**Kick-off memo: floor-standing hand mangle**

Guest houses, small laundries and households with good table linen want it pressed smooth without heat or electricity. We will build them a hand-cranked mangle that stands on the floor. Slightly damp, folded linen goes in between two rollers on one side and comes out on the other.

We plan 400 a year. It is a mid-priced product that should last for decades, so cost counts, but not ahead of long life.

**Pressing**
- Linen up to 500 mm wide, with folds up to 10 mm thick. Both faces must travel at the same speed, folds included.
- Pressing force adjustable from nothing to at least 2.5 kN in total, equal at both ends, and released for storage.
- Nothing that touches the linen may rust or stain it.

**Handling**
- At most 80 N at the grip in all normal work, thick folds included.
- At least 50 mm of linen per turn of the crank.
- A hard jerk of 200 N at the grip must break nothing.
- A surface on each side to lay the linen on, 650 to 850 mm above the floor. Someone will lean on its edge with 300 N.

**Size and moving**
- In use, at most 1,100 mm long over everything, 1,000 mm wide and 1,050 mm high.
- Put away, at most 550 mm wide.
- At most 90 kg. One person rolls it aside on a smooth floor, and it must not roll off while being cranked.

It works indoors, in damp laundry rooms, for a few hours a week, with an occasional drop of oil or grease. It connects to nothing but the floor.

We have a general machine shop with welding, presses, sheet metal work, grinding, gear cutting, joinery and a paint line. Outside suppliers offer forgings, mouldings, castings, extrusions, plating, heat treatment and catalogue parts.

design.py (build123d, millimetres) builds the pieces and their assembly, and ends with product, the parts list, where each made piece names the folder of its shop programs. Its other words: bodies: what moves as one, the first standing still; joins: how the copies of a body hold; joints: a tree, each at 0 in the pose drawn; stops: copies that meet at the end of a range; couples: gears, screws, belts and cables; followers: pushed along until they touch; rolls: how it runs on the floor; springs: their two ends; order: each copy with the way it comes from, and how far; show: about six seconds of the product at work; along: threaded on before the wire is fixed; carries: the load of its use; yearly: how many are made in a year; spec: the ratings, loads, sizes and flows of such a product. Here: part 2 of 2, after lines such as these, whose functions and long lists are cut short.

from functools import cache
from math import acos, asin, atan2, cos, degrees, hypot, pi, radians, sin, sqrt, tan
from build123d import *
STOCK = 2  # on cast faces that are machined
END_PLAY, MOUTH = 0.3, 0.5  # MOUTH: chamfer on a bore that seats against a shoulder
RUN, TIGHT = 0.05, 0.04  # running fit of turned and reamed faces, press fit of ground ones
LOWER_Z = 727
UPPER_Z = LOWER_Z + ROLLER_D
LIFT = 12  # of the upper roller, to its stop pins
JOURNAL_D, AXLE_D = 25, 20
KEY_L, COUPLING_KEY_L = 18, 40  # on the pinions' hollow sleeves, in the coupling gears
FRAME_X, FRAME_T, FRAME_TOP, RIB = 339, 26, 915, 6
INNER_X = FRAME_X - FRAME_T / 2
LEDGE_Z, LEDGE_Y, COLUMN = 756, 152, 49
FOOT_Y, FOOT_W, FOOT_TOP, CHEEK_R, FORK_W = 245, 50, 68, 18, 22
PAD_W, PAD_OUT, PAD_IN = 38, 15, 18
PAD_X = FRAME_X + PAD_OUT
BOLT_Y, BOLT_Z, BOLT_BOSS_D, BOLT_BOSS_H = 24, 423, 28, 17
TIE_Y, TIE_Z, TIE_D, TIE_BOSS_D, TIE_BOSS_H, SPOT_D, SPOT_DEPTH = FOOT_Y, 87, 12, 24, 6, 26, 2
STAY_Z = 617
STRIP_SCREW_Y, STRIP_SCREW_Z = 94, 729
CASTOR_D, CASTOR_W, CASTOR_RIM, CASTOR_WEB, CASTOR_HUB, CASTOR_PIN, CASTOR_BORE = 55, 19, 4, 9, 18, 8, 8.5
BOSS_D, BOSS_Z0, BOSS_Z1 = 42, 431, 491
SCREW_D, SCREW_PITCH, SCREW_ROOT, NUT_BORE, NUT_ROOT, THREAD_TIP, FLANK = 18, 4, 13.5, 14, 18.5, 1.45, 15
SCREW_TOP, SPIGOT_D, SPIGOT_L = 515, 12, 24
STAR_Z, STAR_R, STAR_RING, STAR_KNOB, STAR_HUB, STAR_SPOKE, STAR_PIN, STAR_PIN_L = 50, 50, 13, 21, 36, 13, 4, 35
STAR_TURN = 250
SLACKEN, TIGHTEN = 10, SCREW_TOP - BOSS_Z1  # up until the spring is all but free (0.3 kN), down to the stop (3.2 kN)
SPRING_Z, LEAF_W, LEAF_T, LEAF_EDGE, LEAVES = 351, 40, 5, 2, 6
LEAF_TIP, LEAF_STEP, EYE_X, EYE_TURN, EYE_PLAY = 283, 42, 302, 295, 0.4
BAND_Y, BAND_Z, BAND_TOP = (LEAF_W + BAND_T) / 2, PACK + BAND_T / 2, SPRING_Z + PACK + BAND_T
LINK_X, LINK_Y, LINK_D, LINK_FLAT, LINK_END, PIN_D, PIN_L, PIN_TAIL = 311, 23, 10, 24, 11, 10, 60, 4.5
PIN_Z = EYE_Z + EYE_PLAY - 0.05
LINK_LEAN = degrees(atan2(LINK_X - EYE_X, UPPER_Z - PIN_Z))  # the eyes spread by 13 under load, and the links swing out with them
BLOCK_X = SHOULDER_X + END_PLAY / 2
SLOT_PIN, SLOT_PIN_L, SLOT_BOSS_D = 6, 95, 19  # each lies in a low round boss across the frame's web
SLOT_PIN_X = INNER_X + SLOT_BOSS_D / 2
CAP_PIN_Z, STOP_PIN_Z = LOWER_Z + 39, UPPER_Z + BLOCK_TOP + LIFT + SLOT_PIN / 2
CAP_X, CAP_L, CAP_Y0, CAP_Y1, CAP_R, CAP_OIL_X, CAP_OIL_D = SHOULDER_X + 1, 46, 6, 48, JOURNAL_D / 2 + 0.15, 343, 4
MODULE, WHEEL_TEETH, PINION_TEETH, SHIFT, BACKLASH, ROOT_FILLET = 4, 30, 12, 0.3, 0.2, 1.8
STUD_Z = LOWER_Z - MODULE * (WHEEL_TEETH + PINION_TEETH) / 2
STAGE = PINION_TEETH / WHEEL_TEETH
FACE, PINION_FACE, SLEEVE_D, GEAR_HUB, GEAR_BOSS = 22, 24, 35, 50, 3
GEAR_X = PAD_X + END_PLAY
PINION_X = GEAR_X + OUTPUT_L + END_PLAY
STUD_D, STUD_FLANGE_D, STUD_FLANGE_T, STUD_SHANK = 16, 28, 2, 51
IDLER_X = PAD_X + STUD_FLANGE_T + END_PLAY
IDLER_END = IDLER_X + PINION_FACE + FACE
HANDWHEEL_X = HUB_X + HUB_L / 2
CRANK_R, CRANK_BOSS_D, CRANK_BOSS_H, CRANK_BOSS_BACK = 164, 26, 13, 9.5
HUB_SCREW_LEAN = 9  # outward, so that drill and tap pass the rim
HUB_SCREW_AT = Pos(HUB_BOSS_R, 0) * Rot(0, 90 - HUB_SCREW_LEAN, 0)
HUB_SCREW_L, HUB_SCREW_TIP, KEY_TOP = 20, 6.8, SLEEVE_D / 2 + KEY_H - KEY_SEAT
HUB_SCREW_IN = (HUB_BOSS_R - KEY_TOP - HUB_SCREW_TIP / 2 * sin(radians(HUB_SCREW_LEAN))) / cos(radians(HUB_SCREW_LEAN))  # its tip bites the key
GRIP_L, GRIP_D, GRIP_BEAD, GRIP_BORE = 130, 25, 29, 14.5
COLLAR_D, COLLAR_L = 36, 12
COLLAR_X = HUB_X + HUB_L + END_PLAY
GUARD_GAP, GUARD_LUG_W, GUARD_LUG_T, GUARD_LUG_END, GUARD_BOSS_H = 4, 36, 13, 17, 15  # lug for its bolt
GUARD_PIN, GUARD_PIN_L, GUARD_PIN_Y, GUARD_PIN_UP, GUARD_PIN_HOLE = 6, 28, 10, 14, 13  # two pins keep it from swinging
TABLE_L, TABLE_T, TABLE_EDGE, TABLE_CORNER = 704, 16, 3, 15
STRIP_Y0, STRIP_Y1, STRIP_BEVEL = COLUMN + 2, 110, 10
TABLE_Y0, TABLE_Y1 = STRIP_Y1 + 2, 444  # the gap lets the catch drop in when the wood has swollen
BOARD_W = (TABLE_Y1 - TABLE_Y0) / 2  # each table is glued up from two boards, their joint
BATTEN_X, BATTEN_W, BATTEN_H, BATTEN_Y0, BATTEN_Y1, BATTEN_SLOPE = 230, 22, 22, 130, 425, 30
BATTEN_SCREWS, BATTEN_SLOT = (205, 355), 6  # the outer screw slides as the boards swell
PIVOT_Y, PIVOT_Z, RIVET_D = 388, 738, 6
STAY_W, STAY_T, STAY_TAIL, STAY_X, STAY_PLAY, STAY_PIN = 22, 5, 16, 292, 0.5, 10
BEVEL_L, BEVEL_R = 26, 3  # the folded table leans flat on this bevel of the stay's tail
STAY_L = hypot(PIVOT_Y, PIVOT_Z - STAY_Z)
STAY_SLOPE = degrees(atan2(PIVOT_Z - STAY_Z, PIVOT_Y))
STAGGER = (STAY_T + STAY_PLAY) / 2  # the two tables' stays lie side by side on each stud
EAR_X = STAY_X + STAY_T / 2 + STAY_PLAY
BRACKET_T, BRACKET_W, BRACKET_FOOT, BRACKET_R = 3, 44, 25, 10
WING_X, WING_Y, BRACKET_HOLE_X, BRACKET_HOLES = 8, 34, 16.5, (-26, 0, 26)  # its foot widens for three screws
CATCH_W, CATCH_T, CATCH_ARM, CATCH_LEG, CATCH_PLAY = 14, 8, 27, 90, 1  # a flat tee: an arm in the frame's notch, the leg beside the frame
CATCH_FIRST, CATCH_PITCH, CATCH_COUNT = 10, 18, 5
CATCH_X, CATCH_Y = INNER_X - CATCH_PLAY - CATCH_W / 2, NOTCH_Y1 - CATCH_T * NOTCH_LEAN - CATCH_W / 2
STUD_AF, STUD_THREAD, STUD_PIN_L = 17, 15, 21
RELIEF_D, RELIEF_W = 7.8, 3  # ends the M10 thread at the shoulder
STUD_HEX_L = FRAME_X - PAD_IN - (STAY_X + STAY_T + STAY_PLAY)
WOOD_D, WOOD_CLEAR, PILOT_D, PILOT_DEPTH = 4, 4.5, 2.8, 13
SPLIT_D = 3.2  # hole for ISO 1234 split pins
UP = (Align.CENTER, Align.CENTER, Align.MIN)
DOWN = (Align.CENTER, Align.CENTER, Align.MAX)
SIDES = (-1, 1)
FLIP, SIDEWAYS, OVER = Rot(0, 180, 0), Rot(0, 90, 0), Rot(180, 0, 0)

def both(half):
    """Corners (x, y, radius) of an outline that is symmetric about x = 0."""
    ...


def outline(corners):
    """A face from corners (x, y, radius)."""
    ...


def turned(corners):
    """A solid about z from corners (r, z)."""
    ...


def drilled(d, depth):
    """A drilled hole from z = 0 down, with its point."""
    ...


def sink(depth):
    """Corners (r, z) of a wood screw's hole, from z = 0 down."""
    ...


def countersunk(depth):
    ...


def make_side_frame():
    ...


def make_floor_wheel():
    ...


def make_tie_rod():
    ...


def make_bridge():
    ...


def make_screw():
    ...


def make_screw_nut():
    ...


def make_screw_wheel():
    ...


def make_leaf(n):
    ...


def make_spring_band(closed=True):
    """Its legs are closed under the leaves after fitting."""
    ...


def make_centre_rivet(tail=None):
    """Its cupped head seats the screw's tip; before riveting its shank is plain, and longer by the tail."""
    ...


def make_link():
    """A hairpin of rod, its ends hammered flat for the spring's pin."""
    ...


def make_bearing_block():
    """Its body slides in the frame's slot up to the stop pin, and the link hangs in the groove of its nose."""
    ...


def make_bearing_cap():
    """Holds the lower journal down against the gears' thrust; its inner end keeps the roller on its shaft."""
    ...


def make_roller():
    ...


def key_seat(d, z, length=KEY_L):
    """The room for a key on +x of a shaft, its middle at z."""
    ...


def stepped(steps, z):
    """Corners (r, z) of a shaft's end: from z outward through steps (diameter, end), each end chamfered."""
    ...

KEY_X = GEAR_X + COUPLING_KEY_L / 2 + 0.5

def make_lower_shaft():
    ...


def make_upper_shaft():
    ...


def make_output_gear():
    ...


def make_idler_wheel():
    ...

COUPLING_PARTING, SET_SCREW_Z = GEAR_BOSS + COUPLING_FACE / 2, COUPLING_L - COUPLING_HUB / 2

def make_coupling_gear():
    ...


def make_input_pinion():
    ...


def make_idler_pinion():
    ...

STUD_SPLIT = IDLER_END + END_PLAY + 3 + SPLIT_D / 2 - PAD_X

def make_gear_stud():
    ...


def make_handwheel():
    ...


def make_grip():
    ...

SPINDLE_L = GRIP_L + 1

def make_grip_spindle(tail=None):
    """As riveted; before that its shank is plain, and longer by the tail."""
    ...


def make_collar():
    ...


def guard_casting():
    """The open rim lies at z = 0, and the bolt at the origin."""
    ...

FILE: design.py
def make_gear_guard():
    with BuildPart() as p:
        add(guard_casting())
        with Locations((0, 0, -GUARD_GAP)):
            Cylinder(GUARD_LUG_W, 2 * STOCK, align=DOWN, mode=Mode.SUBTRACT)
        Hole(11 / 2, 20)
        with Locations([(s * GUARD_PIN_Y, GUARD_PIN_UP) for s in SIDES]):
            Hole(GUARD_PIN / 2, 20)
    return p.part

# ---------------------------------------------------------------- tables, drawn as for +y with their underside at z = 0

STRIP_SECTION = [(STRIP_Y0 + STRIP_BEVEL, 0), (STRIP_Y1, 0), (STRIP_Y1, TABLE_T), (STRIP_Y0, TABLE_T), (STRIP_Y0, STRIP_BEVEL)]
STRIP_HOLES = [(s * FRAME_X, STRIP_SCREW_Y) for s in SIDES]
BATTEN_HOLES = [[(s * BATTEN_X, y) for s in SIDES] for y in BATTEN_SCREWS]
CATCH_HOLES = [CATCH_FIRST + k * CATCH_PITCH for k in range(CATCH_COUNT)]
CATCH_SCREWS = [(s * CATCH_X, CATCH_Y + y) for s in SIDES for y in CATCH_HOLES]
BRACKET_SCREWS = [(STAGGER + s * (EAR_X + BRACKET_HOLE_X), PIVOT_Y + y) for s in SIDES for y in BRACKET_HOLES]
INNER_BOARD = both([(TABLE_L / 2, TABLE_Y0, 0), (TABLE_L / 2, TABLE_Y0 + BOARD_W, 0)])
OUTER_BOARD = both([(TABLE_L / 2, TABLE_Y0 + BOARD_W, 0), (TABLE_L / 2, TABLE_Y1, TABLE_CORNER)])


def pilots(places):
    with BuildPart() as p:
        with Locations([Pos(*at) * Rot(180, 0, 0) for at in places]):
            add(drilled(PILOT_D, PILOT_DEPTH))
    return p.part


def make_inner_strip():
    with BuildPart() as p:
        with BuildSketch(Plane.YZ):
            Polygon(*STRIP_SECTION, align=None)
        extrude(amount=TABLE_L / 2, both=True)
        add(pilots(STRIP_HOLES), mode=Mode.SUBTRACT)
    return p.part


def board(corners, screws):
    """Two boards are glued edge to edge; their free ends and the outer edge are rounded."""
    with BuildPart() as p:
        extrude(outline(corners), TABLE_T)
        flat = p.edges().filter_by(Plane.XY)
        fillet([e for e in flat if abs(e.center().X) > 1 or e.center().Y > TABLE_Y1 - 1], TABLE_EDGE)
        add(pilots(screws), mode=Mode.SUBTRACT)
    return p.part


def make_inner_board():
    return board(INNER_BOARD, BATTEN_HOLES[0] + CATCH_SCREWS)


def make_outer_board():
    return board(OUTER_BOARD, BATTEN_HOLES[1] + BRACKET_SCREWS)


def make_batten():
    rake = BATTEN_H * tan(radians(BATTEN_SLOPE))
    with BuildPart() as p:
        with BuildSketch(Plane.YZ):
            Polygon((BATTEN_Y0, 0), (BATTEN_Y0 + rake, -BATTEN_H), (BATTEN_Y1 - rake, -BATTEN_H), (BATTEN_Y1, 0), align=None)
        extrude(amount=BATTEN_W / 2, both=True)
        inner, outer = BATTEN_SCREWS
        with Locations([Pos(0, y, -BATTEN_H) * OVER for y in (inner, outer - BATTEN_SLOT / 2, outer + BATTEN_SLOT / 2)]):
            add(countersunk(BATTEN_H), mode=Mode.SUBTRACT)
        with BuildSketch(Plane.XZ.offset(-outer)):
            Polygon(*[(x, -BATTEN_H - z) for x, z, _ in both([(*c, 0) for c in sink(BATTEN_H)])], align=None)
        extrude(amount=BATTEN_SLOT / 2, both=True, mode=Mode.SUBTRACT)
    return p.part


CATCH_PLATE = both([(CATCH_ARM, -CATCH_W / 2, 2), (CATCH_ARM, CATCH_W / 2, 2), (CATCH_W / 2, CATCH_W / 2, CATCH_PLAY), (CATCH_W / 2, CATCH_LEG, 2)])


def make_table_catch():
    with BuildPart() as p:
        extrude(outline(CATCH_PLATE), CATCH_T)
        with Locations([(0, y, CATCH_T) for y in CATCH_HOLES]):
            add(countersunk(CATCH_T), mode=Mode.SUBTRACT)
    return p.part


EAR_H = LEDGE_Z - PIVOT_Z
EAR = [(BRACKET_W / 2, 2 * BRACKET_T, 0), (BRACKET_R + 2, EAR_H + BRACKET_R, BRACKET_R)]


def make_table_bracket():
    """The foot lies on z = 0 along +x, the ear stands at x = 0."""
    t = BRACKET_T
    with BuildPart() as p:
        with BuildSketch(Plane.XZ):
            add(outline([(0, 0, 2 * t), (BRACKET_FOOT, 0, 0), (BRACKET_FOOT, t, 0), (t, t, t), (t, 40, 0), (0, 40, 0)]))
        extrude(amount=BRACKET_W / 2, both=True)
        with BuildSketch(Plane.YZ):
            add(outline(both([(BRACKET_W / 2, 0, 0), *EAR])))
        extrude(amount=BRACKET_FOOT, mode=Mode.INTERSECT)
        with Locations((WING_X, 0)):
            Box(BRACKET_FOOT - WING_X, 2 * WING_Y, t, align=(Align.MIN, Align.CENTER, Align.MIN))
        with Locations([(BRACKET_HOLE_X, y, t) for y in BRACKET_HOLES]):
            add(countersunk(t), mode=Mode.SUBTRACT)
        with Locations(Pos(0, 0, EAR_H) * Rot(0, 90, 0)):
            Hole(RIVET_D / 2 + 0.05)
    return p.part


BEVEL = asin(EAR_H / hypot(STAY_TAIL, STAY_W / 2)) - atan2(STAY_W / 2, STAY_TAIL)
STAY_PLATE = [(-STAY_W / 2 - 1, -STAY_W / 2, STAY_W / 2 - 1), (STAY_L + BRACKET_R, -STAY_W / 2, 6),
              (STAY_L + STAY_TAIL + BEVEL_L * cos(BEVEL), STAY_W / 2 - BEVEL_L * sin(BEVEL), BEVEL_R), (STAY_L + STAY_TAIL, STAY_W / 2, 0),
              (-STAY_W / 2 - 1, STAY_W / 2, STAY_W / 2 - 1)]
STAY_HOLES = [(0, STAY_PIN + STAY_PLAY), (STAY_L, RIVET_D + STAY_PLAY)]


def make_stay():
    with BuildPart() as p:
        extrude(outline(STAY_PLATE), STAY_T / 2, both=True)
        for x, d in STAY_HOLES:
            with Locations((x, 0)):
                Hole(d / 2)
    return p.part


STAY_SPLIT = STUD_HEX_L + 2 * STAY_T + 2 * STAY_PLAY + 2 + SPLIT_D / 2

def make_stay_stud():
    with BuildPart() as p:
        with BuildSketch():
            RegularPolygon(STUD_AF / 2, 6, major_radius=False)
        extrude(amount=STUD_HEX_L)
        add(turned([(0, STUD_HEX_L)] + stepped([(STAY_PIN, STUD_HEX_L + STUD_PIN_L)], STUD_HEX_L)))
        add(turned([(0, 0), (RELIEF_D / 2, 0), (RELIEF_D / 2, -RELIEF_W)] + [(r, -z) for r, z in stepped([(10, STUD_THREAD)], RELIEF_W)]))  # M10
        with Locations(Pos(0, 0, STAY_SPLIT) * Rot(90, 0, 0)):
            Hole(SPLIT_D / 2)
    return p.part


# ---------------------------------------------------------------- bought parts

def hexagon(af, height):
    with BuildPart() as p:
        with BuildSketch():
            RegularPolygon(af / 2, 6, major_radius=False)
        extrude(amount=height)
        add(turned([(0, 0), (af / 2, 0), (af * 0.6, af * 0.07), (af * 0.6, height - af * 0.07), (af / 2, height), (0, height)]), mode=Mode.INTERSECT)
    return p.part


def make_bolt(d, length):
    with BuildPart() as p:
        add(hexagon(*{6: (10, 4), 8: (13, 5.3), 10: (16, 6.4), 12: (18, 7.5)}[d]))
        Cylinder(d / 2, length, align=DOWN)
        chamfer(p.edges().sort_by(Axis.Z)[0], 0.6)
    return p.part


def make_nut(d):
    with BuildPart() as p:
        add(hexagon(*{12: (18, 10.8), 16: (24, 14.8)}[d]))
        Hole(d / 2)
    return p.part


def make_washer(bore, d, t):
    return turned([(bore / 2, 0), (d / 2, 0), (d / 2, t), (bore / 2, t)])


def make_set_screw(d, length):
    return turned([(0, 0), (d / 2, 0), (d / 2, 0.6 - length), (d / 2 - 0.6, -length), (0, -length)])


def make_spring_pin(d, length):
    return turned([(0, 0), (0.4 * d, 0), (d / 2, 0.1 * d), (d / 2, length - 0.1 * d), (0.4 * d, length), (0, length)])


def make_wood_screw(length):
    r = WOOD_D / 2
    return turned([(0, 0), (WOOD_D, 0), (r, -r), (r, 1.2 * WOOD_D - length), (0.15, -length), (0, -length)])


RIVET_GRIP = BRACKET_T + STAY_T + 2 * STAY_PLAY  # set on a slotted shim, which is drawn out and leaves the stay free


def make_rivet():
    with BuildPart() as p:
        with BuildSketch(Plane.XZ):
            with BuildLine():
                Polyline((5.25, 0), (RIVET_D / 2, 0), (RIVET_D / 2, -RIVET_GRIP), (5.25, -RIVET_GRIP))
                RadiusArc((5.25, -RIVET_GRIP), (0, -RIVET_GRIP - 3.6), 5.7)
                Line((0, -RIVET_GRIP - 3.6), (0, 3.6))
                RadiusArc((0, 3.6), (5.25, 0), 5.7)
            make_face()
        revolve(axis=Axis.Z)
    return p.part


def make_key(length):
    return key_seat(0, 0, length)


PIN_SPLIT = PIN_L - PIN_TAIL


def make_clevis_pin():
    with BuildPart() as p:
        add(turned([(0, 4), (8, 4), (9, 3), (9, 0), (PIN_D / 2, 0), (PIN_D / 2, 1 - PIN_L), (PIN_D / 2 - 1, -PIN_L), (0, -PIN_L)]))
        with Locations(Pos(0, 0, -PIN_SPLIT) * Rot(90, 0, 0)):
            Hole(SPLIT_D / 2)
    return p.part

def make_split_pin(across):
    """Through a pin of that diameter at the origin, the eye toward +y and the legs spread."""
    r = across / 2
    with BuildPart() as p:
        Cylinder(1.45, across + 2, rotation=(90, 0, 0))
        with Locations((0, r + 3.2)):
            Torus(2.1, 0.8)
        for s in SIDES:
            with Locations(Pos(0, -r - 0.4) * Rot(0, 0, s * 25) * Rot(90, 0, 0)):
                Cylinder(0.9, 6, align=UP)
    return p.part


def end(side, out, z, turn=0, y=0):
    """A place on an axis along x, so far out from the middle, with z pointing outward and y up."""
    return Plane((side * out, y, z), x_dir=(0, side, 0), z_dir=(side, 0, 0)).location * Rot(0, 0, turn)


TABLES = [Pos(0, 0, LEDGE_Z) * Rot(0, 0, turn) for turn in (180, 0)]  # front, rear
IDLER_TURN = 90
CRANK_TURN, LOWER_TURN = 90 + 180 / PINION_TEETH, 90 + 180 / WHEEL_TEETH
UPPER_TURN = 180 - LOWER_TURN  # with an odd count of teeth, a gap then faces a tooth

if __name__ == "__main__":
    frame, floor_wheel, tie_rod, roller, link = make_side_frame(), make_floor_wheel(), make_tie_rod(), make_roller(), make_link()
    block, coupling, stay, stay_stud, key = make_bearing_block(), make_coupling_gear(), make_stay(), make_stay_stud(), make_key(KEY_L)
    cap, slot_pin, coupling_key = make_bearing_cap(), make_spring_pin(SLOT_PIN, SLOT_PIN_L), make_key(COUPLING_KEY_L)
    strip, inner, outer, batten = make_inner_strip(), make_inner_board(), make_outer_board(), make_batten()
    catch, bracket, rivet, clevis = make_table_catch(), make_table_bracket(), make_rivet(), make_clevis_pin()
    bolt, nut, wheel_pin, set_screw = make_bolt(12, 35), make_nut(12), make_spring_pin(CASTOR_PIN, FOOT_W), make_set_screw(6, 12)
    washer, split_pin, guard_pin = make_washer(10.5, 20, 2), make_split_pin(STAY_PIN), make_spring_pin(GUARD_PIN, GUARD_PIN_L)
    short_screw, catch_screw, batten_screw, strip_screw = (make_wood_screw(length) for length in (16, 20, 35, 40))
    castors = [Pos(s * FRAME_X, t * FOOT_Y, CASTOR_D / 2) * Rot(90, 0, 0) for s in SIDES for t in SIDES]
    pins = [Pos(s * EYE_X, LINK_Y + 0.2 * LINK_D, PIN_Z) * Rot(-90, 0, 0) * Rot(0, 0, 180) for s in SIDES]
    studs = [end(s, FRAME_X - PAD_IN, STAY_Z) * FLIP for s in SIDES]
    ears = [t * Pos(STAGGER + s * EAR_X, PIVOT_Y) * Rot(0, 0, 90 - 90 * s) * OVER for t in TABLES for s in SIDES]
    lower, upper, idler = end(-1, 0, LOWER_Z, LOWER_TURN), end(-1, 0, UPPER_Z, UPPER_TURN), end(-1, IDLER_X, STUD_Z, IDLER_TURN)
    couplings = [at * Pos(0, 0, -GEAR_X) * OVER for at in (lower, upper)]
    crank, collar = end(-1, HANDWHEEL_X, LOWER_Z, CRANK_TURN), lower * Pos(0, 0, COLLAR_X)
    handle = crank * Rot(0, 0, -45) * Pos(CRANK_R, 0, CRANK_BOSS_H)
    star, spring = Pos(0, 0, SCREW_TOP) * Rot(0, 0, STAR_TURN), Pos(0, 0, SPRING_Z)
    assembly = Compound(children=[
        *[end(s, FRAME_X, 0) * frame for s in SIDES],  # Side frame
        Rot(90, 0, 0) * make_bridge(),  # Bridge-1
        *[end(s, FRAME_X + BOLT_BOSS_H, BOLT_Z, 30, t * BOLT_Y) * bolt for s in SIDES for t in SIDES],  # Bridge bolt
        *[Pos(0, t * TIE_Y, TIE_Z) * tie_rod for t in SIDES],  # Tie rod
        *[end(s, INNER_X + SPOT_DEPTH, TIE_Z, 30, t * TIE_Y) * FLIP * nut for s in SIDES for t in SIDES],  # Tie nut
        *[end(s, FRAME_X + TIE_BOSS_H, TIE_Z, 30, t * TIE_Y) * nut for s in SIDES for t in SIDES],  # Tie nut
        *[at * floor_wheel for at in castors],  # Floor wheel
        *[at * Pos(0, 0, -FOOT_W / 2) * wheel_pin for at in castors],  # Wheel pin
        Pos(0, 0, BOSS_Z0) * make_screw_nut(),  # Screw nut-1
        Pos(0, 0, BAND_TOP) * make_screw(),  # Pressure screw-1
        star * make_screw_wheel(),  # Screw wheel-1
        star * Pos(0, 0, SPIGOT_L / 2) * Rot(0, 0, 45) * SIDEWAYS * Pos(0, 0, -STAR_PIN_L / 2) * make_spring_pin(STAR_PIN, STAR_PIN_L),  # Cross pin-1
        spring * make_leaf(0),  # Main leaf-1
        spring * make_leaf(1),  # Second leaf-1
        spring * make_leaf(2),  # Third leaf-1
        spring * make_leaf(3),  # Fourth leaf-1
        spring * make_leaf(4),  # Fifth leaf-1
        spring * make_leaf(5),  # Top leaf-1
        spring * make_spring_band(),  # Spring band-1
        spring * make_centre_rivet(),  # Centre rivet-1
        *[Pos(s * LINK_X, 0, UPPER_Z) * Rot(0, s * LINK_LEAN, 0) * link for s in SIDES],  # Pull link
        *[at * clevis for at in pins],  # Link pin
        *[at * Pos(0, 0, SPLIT_D / 2 - PIN_SPLIT) * washer for at in pins],  # Link washer
        *[at * Pos(0, 0, -PIN_SPLIT) * split_pin for at in pins],  # Split pin
        *[end(s, BLOCK_X, UPPER_Z) * block for s in SIDES],  # Bearing block
        *[end(s, CAP_X, LOWER_Z) * cap for s in SIDES],  # Bearing cap
        *[Pos(s * SLOT_PIN_X, SLOT_PIN_L / 2, z) * Rot(90, 0, 0) * slot_pin for z in (CAP_PIN_Z, STOP_PIN_Z) for s in SIDES],  # Slot pin
        lower * make_lower_shaft(),  # Lower shaft-1
        upper * make_upper_shaft(),  # Upper shaft-1
        *[at * roller for at in (lower, upper)],  # Roller
        *[at * coupling for at in couplings],  # Coupling gear
        *[at * Pos(0, JOURNAL_D / 2 - RUN / 2 + 12, SET_SCREW_Z) * Rot(-90, 0, 0) * set_screw for at in couplings],  # Gear set screw
        lower * Pos(0, 0, GEAR_X) * make_output_gear(),  # Output gear-1
        *[at * Pos(JOURNAL_D / 2, 0, -KEY_X) * coupling_key for at in (lower, upper)],  # Coupling key
        idler * Pos(SLEEVE_D / 2, 0, PINION_FACE + FACE / 2) * key,  # Key-1
        crank * Pos(SLEEVE_D / 2, 0, 0) * key,  # Key-2
        end(-1, PAD_X, STUD_Z) * make_gear_stud(),  # Gear stud-1
        end(-1, FRAME_X - PAD_IN, STUD_Z) * FLIP * make_nut(STUD_D),  # Stud nut-1
        idler * make_idler_pinion(),  # Idler pinion-1
        idler * Pos(0, 0, PINION_FACE) * make_idler_wheel(),  # Idler wheel-1
        end(-1, IDLER_END + END_PLAY, STUD_Z) * make_washer(21, 37, 3),  # Stud washer-1
        end(-1, PAD_X + STUD_SPLIT, STUD_Z) * make_split_pin(AXLE_D),  # Stud split pin-1
        end(-1, PINION_X, LOWER_Z, CRANK_TURN) * make_input_pinion(),  # Input pinion-1
        crank * make_handwheel(),  # Handwheel-1
        crank * HUB_SCREW_AT * Pos(0, 0, HUB_SCREW_L - HUB_SCREW_IN) * make_bolt(8, HUB_SCREW_L),  # Hub screw-1
        handle * make_grip_spindle(),  # Grip spindle-1
        handle * Pos(0, 0, (SPINDLE_L - GRIP_L) / 2) * make_grip(),  # Grip-1
        collar * make_collar(),  # Collar-1
        collar * Pos(0, 0, COLLAR_L / 2) * SIDEWAYS * Pos(0, 0, (AXLE_D - RUN) / 2 + 10) * make_bolt(6, 10),  # Collar screw-1
        end(1, PAD_X + GUARD_GAP, STAY_Z) * make_gear_guard(),  # Gear guard-1
        end(1, PAD_X + GUARD_GAP + GUARD_BOSS_H, STAY_Z) * make_bolt(10, 35),  # Guard bolt-1
        *[end(1, PAD_X + GUARD_GAP + GUARD_LUG_T, STAY_Z + GUARD_PIN_UP, y=s * GUARD_PIN_Y) * FLIP * guard_pin for s in SIDES],  # Guard pin
        *[at * stay_stud for at in studs],  # Stay stud
        *[at * Pos(0, 0, STAY_SPLIT - SPLIT_D / 2 - 2) * washer for at in studs],  # Stay washer
        *[at * Pos(0, 0, STAY_SPLIT) * split_pin for at in studs],  # Split pin
        *[t * end(1, STAGGER + s * STAY_X, STAY_Z - LEDGE_Z, STAY_SLOPE) * stay for t in TABLES for s in SIDES],  # Stay
        *[t * strip for t in TABLES],  # Inner strip
        *[t * Pos(*at, STRIP_SCREW_Z - LEDGE_Z) * OVER * strip_screw for t in TABLES for at in STRIP_HOLES],  # Strip screw
        *[t * inner for t in TABLES],  # Inner board
        *[t * outer for t in TABLES],  # Outer board
        *[t * Pos(s * BATTEN_X, 0) * batten for t in TABLES for s in SIDES],  # Batten
        *[t * Pos(*at, -BATTEN_H) * OVER * batten_screw for t in TABLES for at in BATTEN_HOLES[0] + BATTEN_HOLES[1]],  # Batten screw
        *[t * Pos(s * CATCH_X, CATCH_Y) * FLIP * catch for t in TABLES for s in SIDES],  # Table catch
        *[t * Pos(*at, -CATCH_T) * OVER * catch_screw for t in TABLES for at in CATCH_SCREWS],  # Catch screw
        *[at * bracket for at in ears],  # Table bracket
        *[t * Pos(*at, -BRACKET_T) * OVER * short_screw for t in TABLES for at in BRACKET_SCREWS],  # Table screw
        *[at * Pos(BRACKET_T, 0, EAR_H) * SIDEWAYS * rivet for at in ears],  # Rivet
    ])

GREEN, BLACK, WOOD = "#2f6232 paint", "blackened steel", "beech"
MADE = {
    ("cast iron", GREEN): ["Side frame", "Bridge", "Handwheel", "Gear guard"],
    ("cast iron", "black paint"): ["Screw wheel", "Floor wheel"],
    ("cast iron", BLACK): ["Bearing block", "Bearing cap"],
    ("ductile iron", BLACK): ["Output gear", "Idler wheel", "Coupling gear", "Input pinion", "Idler pinion"],
    ("steel C45", BLACK): ["Lower shaft", "Upper shaft", "Gear stud", "Pressure screw"],
    ("free-cutting steel 11SMnPb30", BLACK): ["Collar", "Stay stud"],
    ("structural steel S355", BLACK): ["Grip spindle", "Centre rivet"],
    ("phosphor bronze", "phosphor bronze"): ["Screw nut"],
    ("spring steel", "black paint"): ["Main leaf", "Second leaf", "Third leaf", "Fourth leaf", "Fifth leaf", "Top leaf"],
    ("mild steel S235", GREEN): ["Tie rod"],
    ("mild steel S235", "black paint"): ["Pull link", "Stay", "Table bracket", "Table catch"],
    ("steel DC01", "black paint"): ["Spring band"],
    ("beech", WOOD): ["Roller", "Grip", "Inner strip", "Inner board", "Outer board", "Batten"],
}
BOUGHT = {
    "Bridge bolt": "ISO4017 M12x35", "Tie nut": "ISO4032 M12",
    "Wheel pin": "coiled spring pin ISO 8750 8x50", "Cross pin": "coiled spring pin ISO 8750 4x35", "Guard pin": "coiled spring pin ISO 8750 6x28",
    "Slot pin": "slotted spring pin ISO 8752 6x95", "Coupling key": "parallel key DIN 6885 A 8x7x40",
    "Link pin": "clevis pin ISO 2341 B 10x60", "Link washer": "ISO7089 M10", "Split pin": "split pin ISO 1234 3.2x20", "Stud split pin": "split pin ISO 1234 3.2x28",
    "Gear set screw": "ISO4026 M6x12", "Key": "parallel key DIN 6885 A 8x7x18", "Stud nut": "ISO4032 M16", "Stud washer": "ISO7089 M20",
    "Hub screw": "ISO4017 M8x20", "Collar screw": "ISO4017 M6x10", "Guard bolt": "ISO4017 M10x35", "Stay washer": "ISO7089 M10",
    "Strip screw": "WOOD 4x40", "Batten screw": "WOOD 4x35", "Table screw": "WOOD 4x16", "Catch screw": "WOOD 4x20", "Rivet": f"RIVET 6x{RIVET_GRIP:g}",
}
pieces = {name: {"folder": name.lower().replace(" ", "_"), "material": material, "finish": finish}
          for (material, finish), names in MADE.items() for name in names}
pieces |= {name: {"bought": size} for name, size in BOUGHT.items()}
for name in ("Spring band", "Centre rivet", "Grip spindle", "Split pin", "Stud split pin"):
    pieces[name]["set"] = True
for name in ("Link pin", "Key", "Coupling key", "Split pin", "Stud split pin", "Wheel pin", "Cross pin", "Guard pin", "Slot pin"):
    pieces[name] |= {"material": "steel", "finish": BLACK}
for name in ("Bridge bolt", "Tie nut", "Hub screw", "Guard bolt", "Wheel pin", "Slot pin"):
    pieces[name]["finish"] = GREEN
for name in ("Stud washer", "Stay washer", "Link washer", "Collar screw", "Rivet", "Stud nut"):
    pieces[name]["finish"] = BLACK


def copies(name, *numbers):
    return [f"{name}-{n}" for n in numbers]


def put(names, way, travel):
    return {"put": names if isinstance(names, list) else [names], "from": way, "travel": travel}


def group(name, first, *steps):
    return {"group": name, "steps": [{"put": [first]}, *steps]}


def hinge(name, on, at, axis, **more):
    return {"name": name, "type": "hinge", "on": on, "moves": name, "at": at, "axis": axis, **more}


def along_x(side):
    return [side, 0, 0]


X, Y, ABOVE, BELOW = [1, 0, 0], [0, 1, 0], [0, 0, 1], [0, 0, -1]
LEAF_COPIES = [f"{name} leaf-1" for name in ("Main", "Second", "Third", "Fourth", "Fifth", "Top")]
ENDS = ((1, -1), (2, 1))  # copy number, side
KEY_WAY = {name: [0, -cos(radians(turn)), sin(radians(turn))] for name, turn in
           dict(lower=LOWER_TURN, upper=UPPER_TURN, idler=IDLER_TURN, crank=CRANK_TURN, grip=CRANK_TURN - 45,
                lower_set=LOWER_TURN - 90, upper_set=UPPER_TURN - 90).items()}
HUB_SCREW_WAY = [-tan(radians(HUB_SCREW_LEAN)), *KEY_WAY["crank"][1:]]
TILT = degrees(BEVEL) - STAY_SLOPE
RAISE, FOLD = -16, 88  # of the stays, with the table tipped out of its notches

bodies = {
    "stand": ["Side frame-1"],
    "handwheel": ["Handwheel-1", "Input pinion-1", "Key-2", "Hub screw-1", "Grip spindle-1"],
    "grip": ["Grip-1"],
    "idler": ["Idler pinion-1", "Idler wheel-1", "Key-1"],
    "lower roller": ["Lower shaft-1", "Roller-1", "Output gear-1", "Coupling gear-1", "Gear set screw-1", "Coupling key-1", "Collar-1", "Collar screw-1"],
    "lift": [c for name in ("Bearing block", "Pull link", "Link pin", "Link washer", "Split pin") for c in copies(name, 1, 2)],
    "upper roller": ["Upper shaft-1", "Roller-2", "Coupling gear-2", "Gear set screw-2", "Coupling key-2"],
    "screw": ["Pressure screw-1", "Screw wheel-1", "Cross pin-1"],
    "spring": ["Spring band-1", "Centre rivet-1", *LEAF_COPIES],
    **{f"floor wheel {n}": [f"Floor wheel-{n}"] for n in range(1, 5)},
}

joints = [
    hinge("handwheel", "stand", [-HANDWHEEL_X, 0, LOWER_Z], X),
    hinge("grip", "handwheel", [-HANDWHEEL_X - GRIP_L / 2, CRANK_R * KEY_WAY["grip"][1], LOWER_Z + CRANK_R * KEY_WAY["grip"][2]], X),
    hinge("idler", "stand", [-IDLER_X - FACE, 0, STUD_Z], X),
    hinge("lower roller", "stand", [0, 0, LOWER_Z], X),
    # The linen lifts the roller against the spring, until a block meets its stop pin.
    # The links also swing by 2 degrees, and the roller can tilt
    {"name": "lift", "type": "slide", "on": "stand", "moves": "lift", "at": [0, 0, UPPER_Z], "axis": ABOVE, "range": [0, LIFT], "holds_by": "load"},
    hinge("upper roller", "lift", [0, 0, UPPER_Z], X),
    # The range is that in which it loads the spring; it backs off by 71 in all, out of its cup and then out of its nut,
    # while the spring hangs free in the links
    {"name": "screw", "type": "screw", "on": "stand", "moves": "screw", "at": [0, 0, BOSS_Z0], "axis": BELOW, "pitch": SCREW_PITCH,
     "range": [-360 * SLACKEN / SCREW_PITCH, 360 * TIGHTEN / SCREW_PITCH], "comes_out": True},
    # The spring hangs in the links and flattens; its crown has no guide but the screw's tip
    {"name": "spring", "type": "slide", "on": "stand", "moves": "spring", "at": [0, 0, BAND_TOP], "axis": ABOVE, "range": [-TIGHTEN, SLACKEN]},
    *[hinge(f"floor wheel {2 * i + k + 1}", "stand", [s * FRAME_X, t * FOOT_Y, CASTOR_D / 2], Y) for i, s in enumerate(SIDES) for k, t in enumerate(SIDES)],
]
stops = [{"joint": "lift", "at": 0, "between": ["Roller-2", "Roller-1"]},
         {"joint": "lift", "at": LIFT, "between": ["Bearing block-2", "Slot pin-4"]},
         {"joint": "screw", "at": 360 * TIGHTEN / SCREW_PITCH, "between": ["Screw wheel-1", "Bridge-1"]}]
joins = [["Screw nut-1", "Bridge-1", "press"], ["Cross pin-1", "Screw wheel-1", "press"], ["Cross pin-1", "Pressure screw-1", "press"],
         ["Roller-1", "Lower shaft-1", "press"], ["Roller-2", "Upper shaft-1", "press"],
         ["Idler wheel-1", "Idler pinion-1", "press"], ["Grip spindle-1", "Handwheel-1", "stake"], ["Centre rivet-1", "Spring band-1", "stake"],
         *[[f"Slot pin-{n + k}", f"Side frame-{n}", "press"] for n in (1, 2) for k in (0, 2)],
         *[[f"Slot pin-{n}", f"Bearing cap-{n}", "press"] for n in (1, 2)],
         *[[f"Guard pin-{n}", held, "press"] for n in (1, 2) for held in ("Side frame-2", "Gear guard-1")],
         *[[f"Wheel pin-{n}", f"Side frame-{(n + 1) // 2}", "press"] for n in range(1, 5)],
         *[[f"Inner board-{n}", f"Outer board-{n}", "glue"] for n in (1, 2)]]

order = [{"put": ["Bridge-1"]}, put("Screw nut-1", BELOW, 40),
         group("screw", "Pressure screw-1", put("Screw wheel-1", ABOVE, 40),
               put("Cross pin-1", [cos(radians(STAR_TURN + 45)), sin(radians(STAR_TURN + 45)), 0], 50)),
         dict(put("@screw", ABOVE, 120), lead=SCREW_PITCH, at=[0, 0, BOSS_Z0])]
for n, s in ENDS:
    order += [group(f"frame {n}", f"Side frame-{n}", put(copies("Floor wheel", 2 * n - 1, 2 * n), BELOW, 60),
                    put(f"Wheel pin-{2 * n - 1}", [0, -1, 0], 60), put(f"Wheel pin-{2 * n}", Y, 60), put(f"Stay stud-{n}", along_x(-s), 30)),
              group(f"tie {n}", f"Tie rod-{n}", put(f"Tie nut-{n}", along_x(-1), 60), put(f"Tie nut-{n + 2}", X, 60))]

order += [put("@frame 1", along_x(-1), 80), put(copies("Bridge bolt", 1, 2), along_x(-1), 50), put(["@tie 1", "@tie 2"], X, 50),
          put(copies("Tie nut", 5, 6), along_x(-1), 30), put("@frame 2", X, 80), put(copies("Bridge bolt", 3, 4), X, 50),
          put(copies("Tie nut", 7, 8), X, 30), put("Gear stud-1", along_x(-1), 70), put("Stud nut-1", X, 30),
          group("lower roller", "Roller-1", put("Lower shaft-1", along_x(-1), 720), put("Coupling key-1", KEY_WAY["lower"], 20),
                put(copies("Bearing cap", 1, 2), ABOVE, 30)),
          group("upper roller", "Roller-2", put("Upper shaft-1", along_x(-1), 720)),
          *[group(f"hanger {n}", f"Bearing block-{n}", put(f"Pull link-{n}", ABOVE, 680)) for n, _ in ENDS],
          group("rollers", "@lower roller", put("@upper roller", ABOVE, 30), *[put(f"@hanger {n}", along_x(s), 180) for n, s in ENDS],
                put("Coupling key-2", KEY_WAY["upper"], 20)),
          put("@rollers", ABOVE, 720), put(copies("Slot pin", 1, 2, 3, 4), Y, 105),
          group("spring", LEAF_COPIES[0], *[put(c, ABOVE, 30) for c in LEAF_COPIES[1:]], put("Spring band-1", ABOVE, 90),
                put("Centre rivet-1", ABOVE, 50)),
          # The spring goes in free, under a screw that is backed off and only then turned down
          put("@spring", BELOW, 200), put(copies("Link pin", 1, 2), Y, 70), put(copies("Link washer", 1, 2), [0, -1, 0], 15),
          put(copies("Split pin", 1, 2), ABOVE, 25),
          put("Coupling gear-1", X, 50), put("Coupling gear-2", X, 50),
          put("Gear set screw-1", KEY_WAY["lower_set"], 20), put("Gear set screw-2", KEY_WAY["upper_set"], 20),
          put("Gear guard-1", X, 60), put("Guard bolt-1", X, 50), put(copies("Guard pin", 1, 2), X, 35), put("Output gear-1", along_x(-1), 120),
          group("idler", "Idler pinion-1", put("Key-1", KEY_WAY["idler"], 20), put("Idler wheel-1", along_x(-1), 30)),
          put("@idler", along_x(-1), 70), put("Stud washer-1", along_x(-1), 20), put("Stud split pin-1", ABOVE, 35),
          group("handwheel", "Input pinion-1", put("Key-2", KEY_WAY["crank"], 20), put("Handwheel-1", along_x(-1), 50),
                put("Hub screw-1", HUB_SCREW_WAY, 25), group("grip", "Grip spindle-1", put("Grip-1", X, 160)), put("@grip", along_x(-1), 30)),
          put("@handwheel", along_x(-1), 90), put("Collar-1", along_x(-1), 30), put("Collar screw-1", KEY_WAY["lower"], 15),
          put("Stay-2", X, 30), put("Stay-4", along_x(-1), 30), put("Stay-3", X, 30), put("Stay-1", along_x(-1), 30)]
for n, s in ENDS:
    order += [put(f"Stay washer-{n}", along_x(-s), 20), put(f"Split pin-{n + 2}", ABOVE, 22)]

for n, s in ENDS:
    side, pair, four = ("front", "rear")[n - 1], (2 * n - 1, 2 * n), range(4 * n - 3, 4 * n + 1)
    screws = copies("Catch screw", *range(10 * n - 9, 10 * n + 1)) + copies("Table screw", *range(6 * n - 5, 6 * n + 1))
    fittings = [c for name in ("Batten", "Table catch", "Table bracket") for c in copies(name, *pair)]
    bodies[f"{side} stays"] = copies("Stay", *pair)
    bodies[f"{side} table"] = [f"Inner board-{n}", f"Outer board-{n}", *fittings, *copies("Batten screw", *four), *screws, *copies("Rivet", *pair)]
    joints += [hinge(f"{side} stays", "stand", [0, 0, STAY_Z], along_x(-s), range=[RAISE, FOLD], after={f"{side} table": TILT},
                     holds_by=[f"Table catch-{2 * n}", f"Side frame-{n}"]),
               hinge(f"{side} table", f"{side} stays", [0, s * PIVOT_Y, PIVOT_Z], along_x(-s), range=[0, TILT], holds_by="hand")]
    stops += [{"joint": f"{side} table", "at": 0, "between": [f"Inner board-{n}", "Side frame-1"]},
              {"joint": f"{side} table", "at": TILT, "between": [f"Outer board-{n}", f"Stay-{2 * n}"]},
              {"joint": f"{side} stays", "at": FOLD, "between": [f"Outer board-{n}", "Side frame-1"]}]
    order += [put(f"Inner strip-{n}", [0, s, 0], 80), put(copies("Strip screw", *pair), BELOW, 45),
              group(f"{side} table", f"Inner board-{n}", put(f"Outer board-{n}", [0, s, 0], 20), put(fittings, BELOW, 30),
                    put(copies("Batten screw", *four) + screws, BELOW, 40)),
              put(f"@{side} table", ABOVE, 60), put(f"Rivet-{2 * n - 1}", along_x(-s), 20), put(f"Rivet-{2 * n}", along_x(s), 20)]

product = {
    "name": "Hand mangle", "yearly": 400, "pieces": pieces, "bodies": bodies, "joins": joins, "joints": joints, "stops": stops, "order": order,
    "couples": [{"follows": "idler", "drive": "handwheel", "ratio": -STAGE, "between": ["Idler wheel-1", "Input pinion-1"]},
                {"follows": "lower roller", "drive": "idler", "ratio": -STAGE, "between": ["Output gear-1", "Idler pinion-1"]},
                {"follows": "upper roller", "drive": "lower roller", "ratio": -1, "between": ["Coupling gear-2", "Coupling gear-1"]}],
    "followers": [{"joint": "spring", "between": ["Centre rivet-1", "Pressure screw-1"], "toward": 1}],
    # From a link pin to the crown, and the other half alike; the upper leaves bear on the pins through the main leaf
    "springs": [{"copy": leaf, "from": ["lift", [-EYE_X, 0, PIN_Z]], "to": ["spring", [0, 0, SPRING_Z]]} for leaf in LEAF_COPIES],
    "rolls": {"along": X, "wheels": [[f"floor wheel {n}", f"Floor wheel-{n}"] for n in range(1, 5)]},  # across the crank's pull; loose pins lock two of them
    "carries": [{"on": ["Outer board-1"], "newtons": 300}],  # someone leans on a table
    "spec": {"size": [860 + 115, 860, 960], "grams": 70000,
             "work": [{"drive": "screw", "by": "hand", "out": "spring", "travel": SLACKEN + TIGHTEN, "newtons": 3200}],
             "loads": [{"joint": "handwheel", "newton_metres": 33}, {"on": "Centre rivet-1", "newtons": 4200, "way": BELOW}]},
    "show": [{"move": {"screw": 540}, "seconds": 1.5}, {"move": {"handwheel": -1440}, "seconds": 4.5, "steady": True}],
}
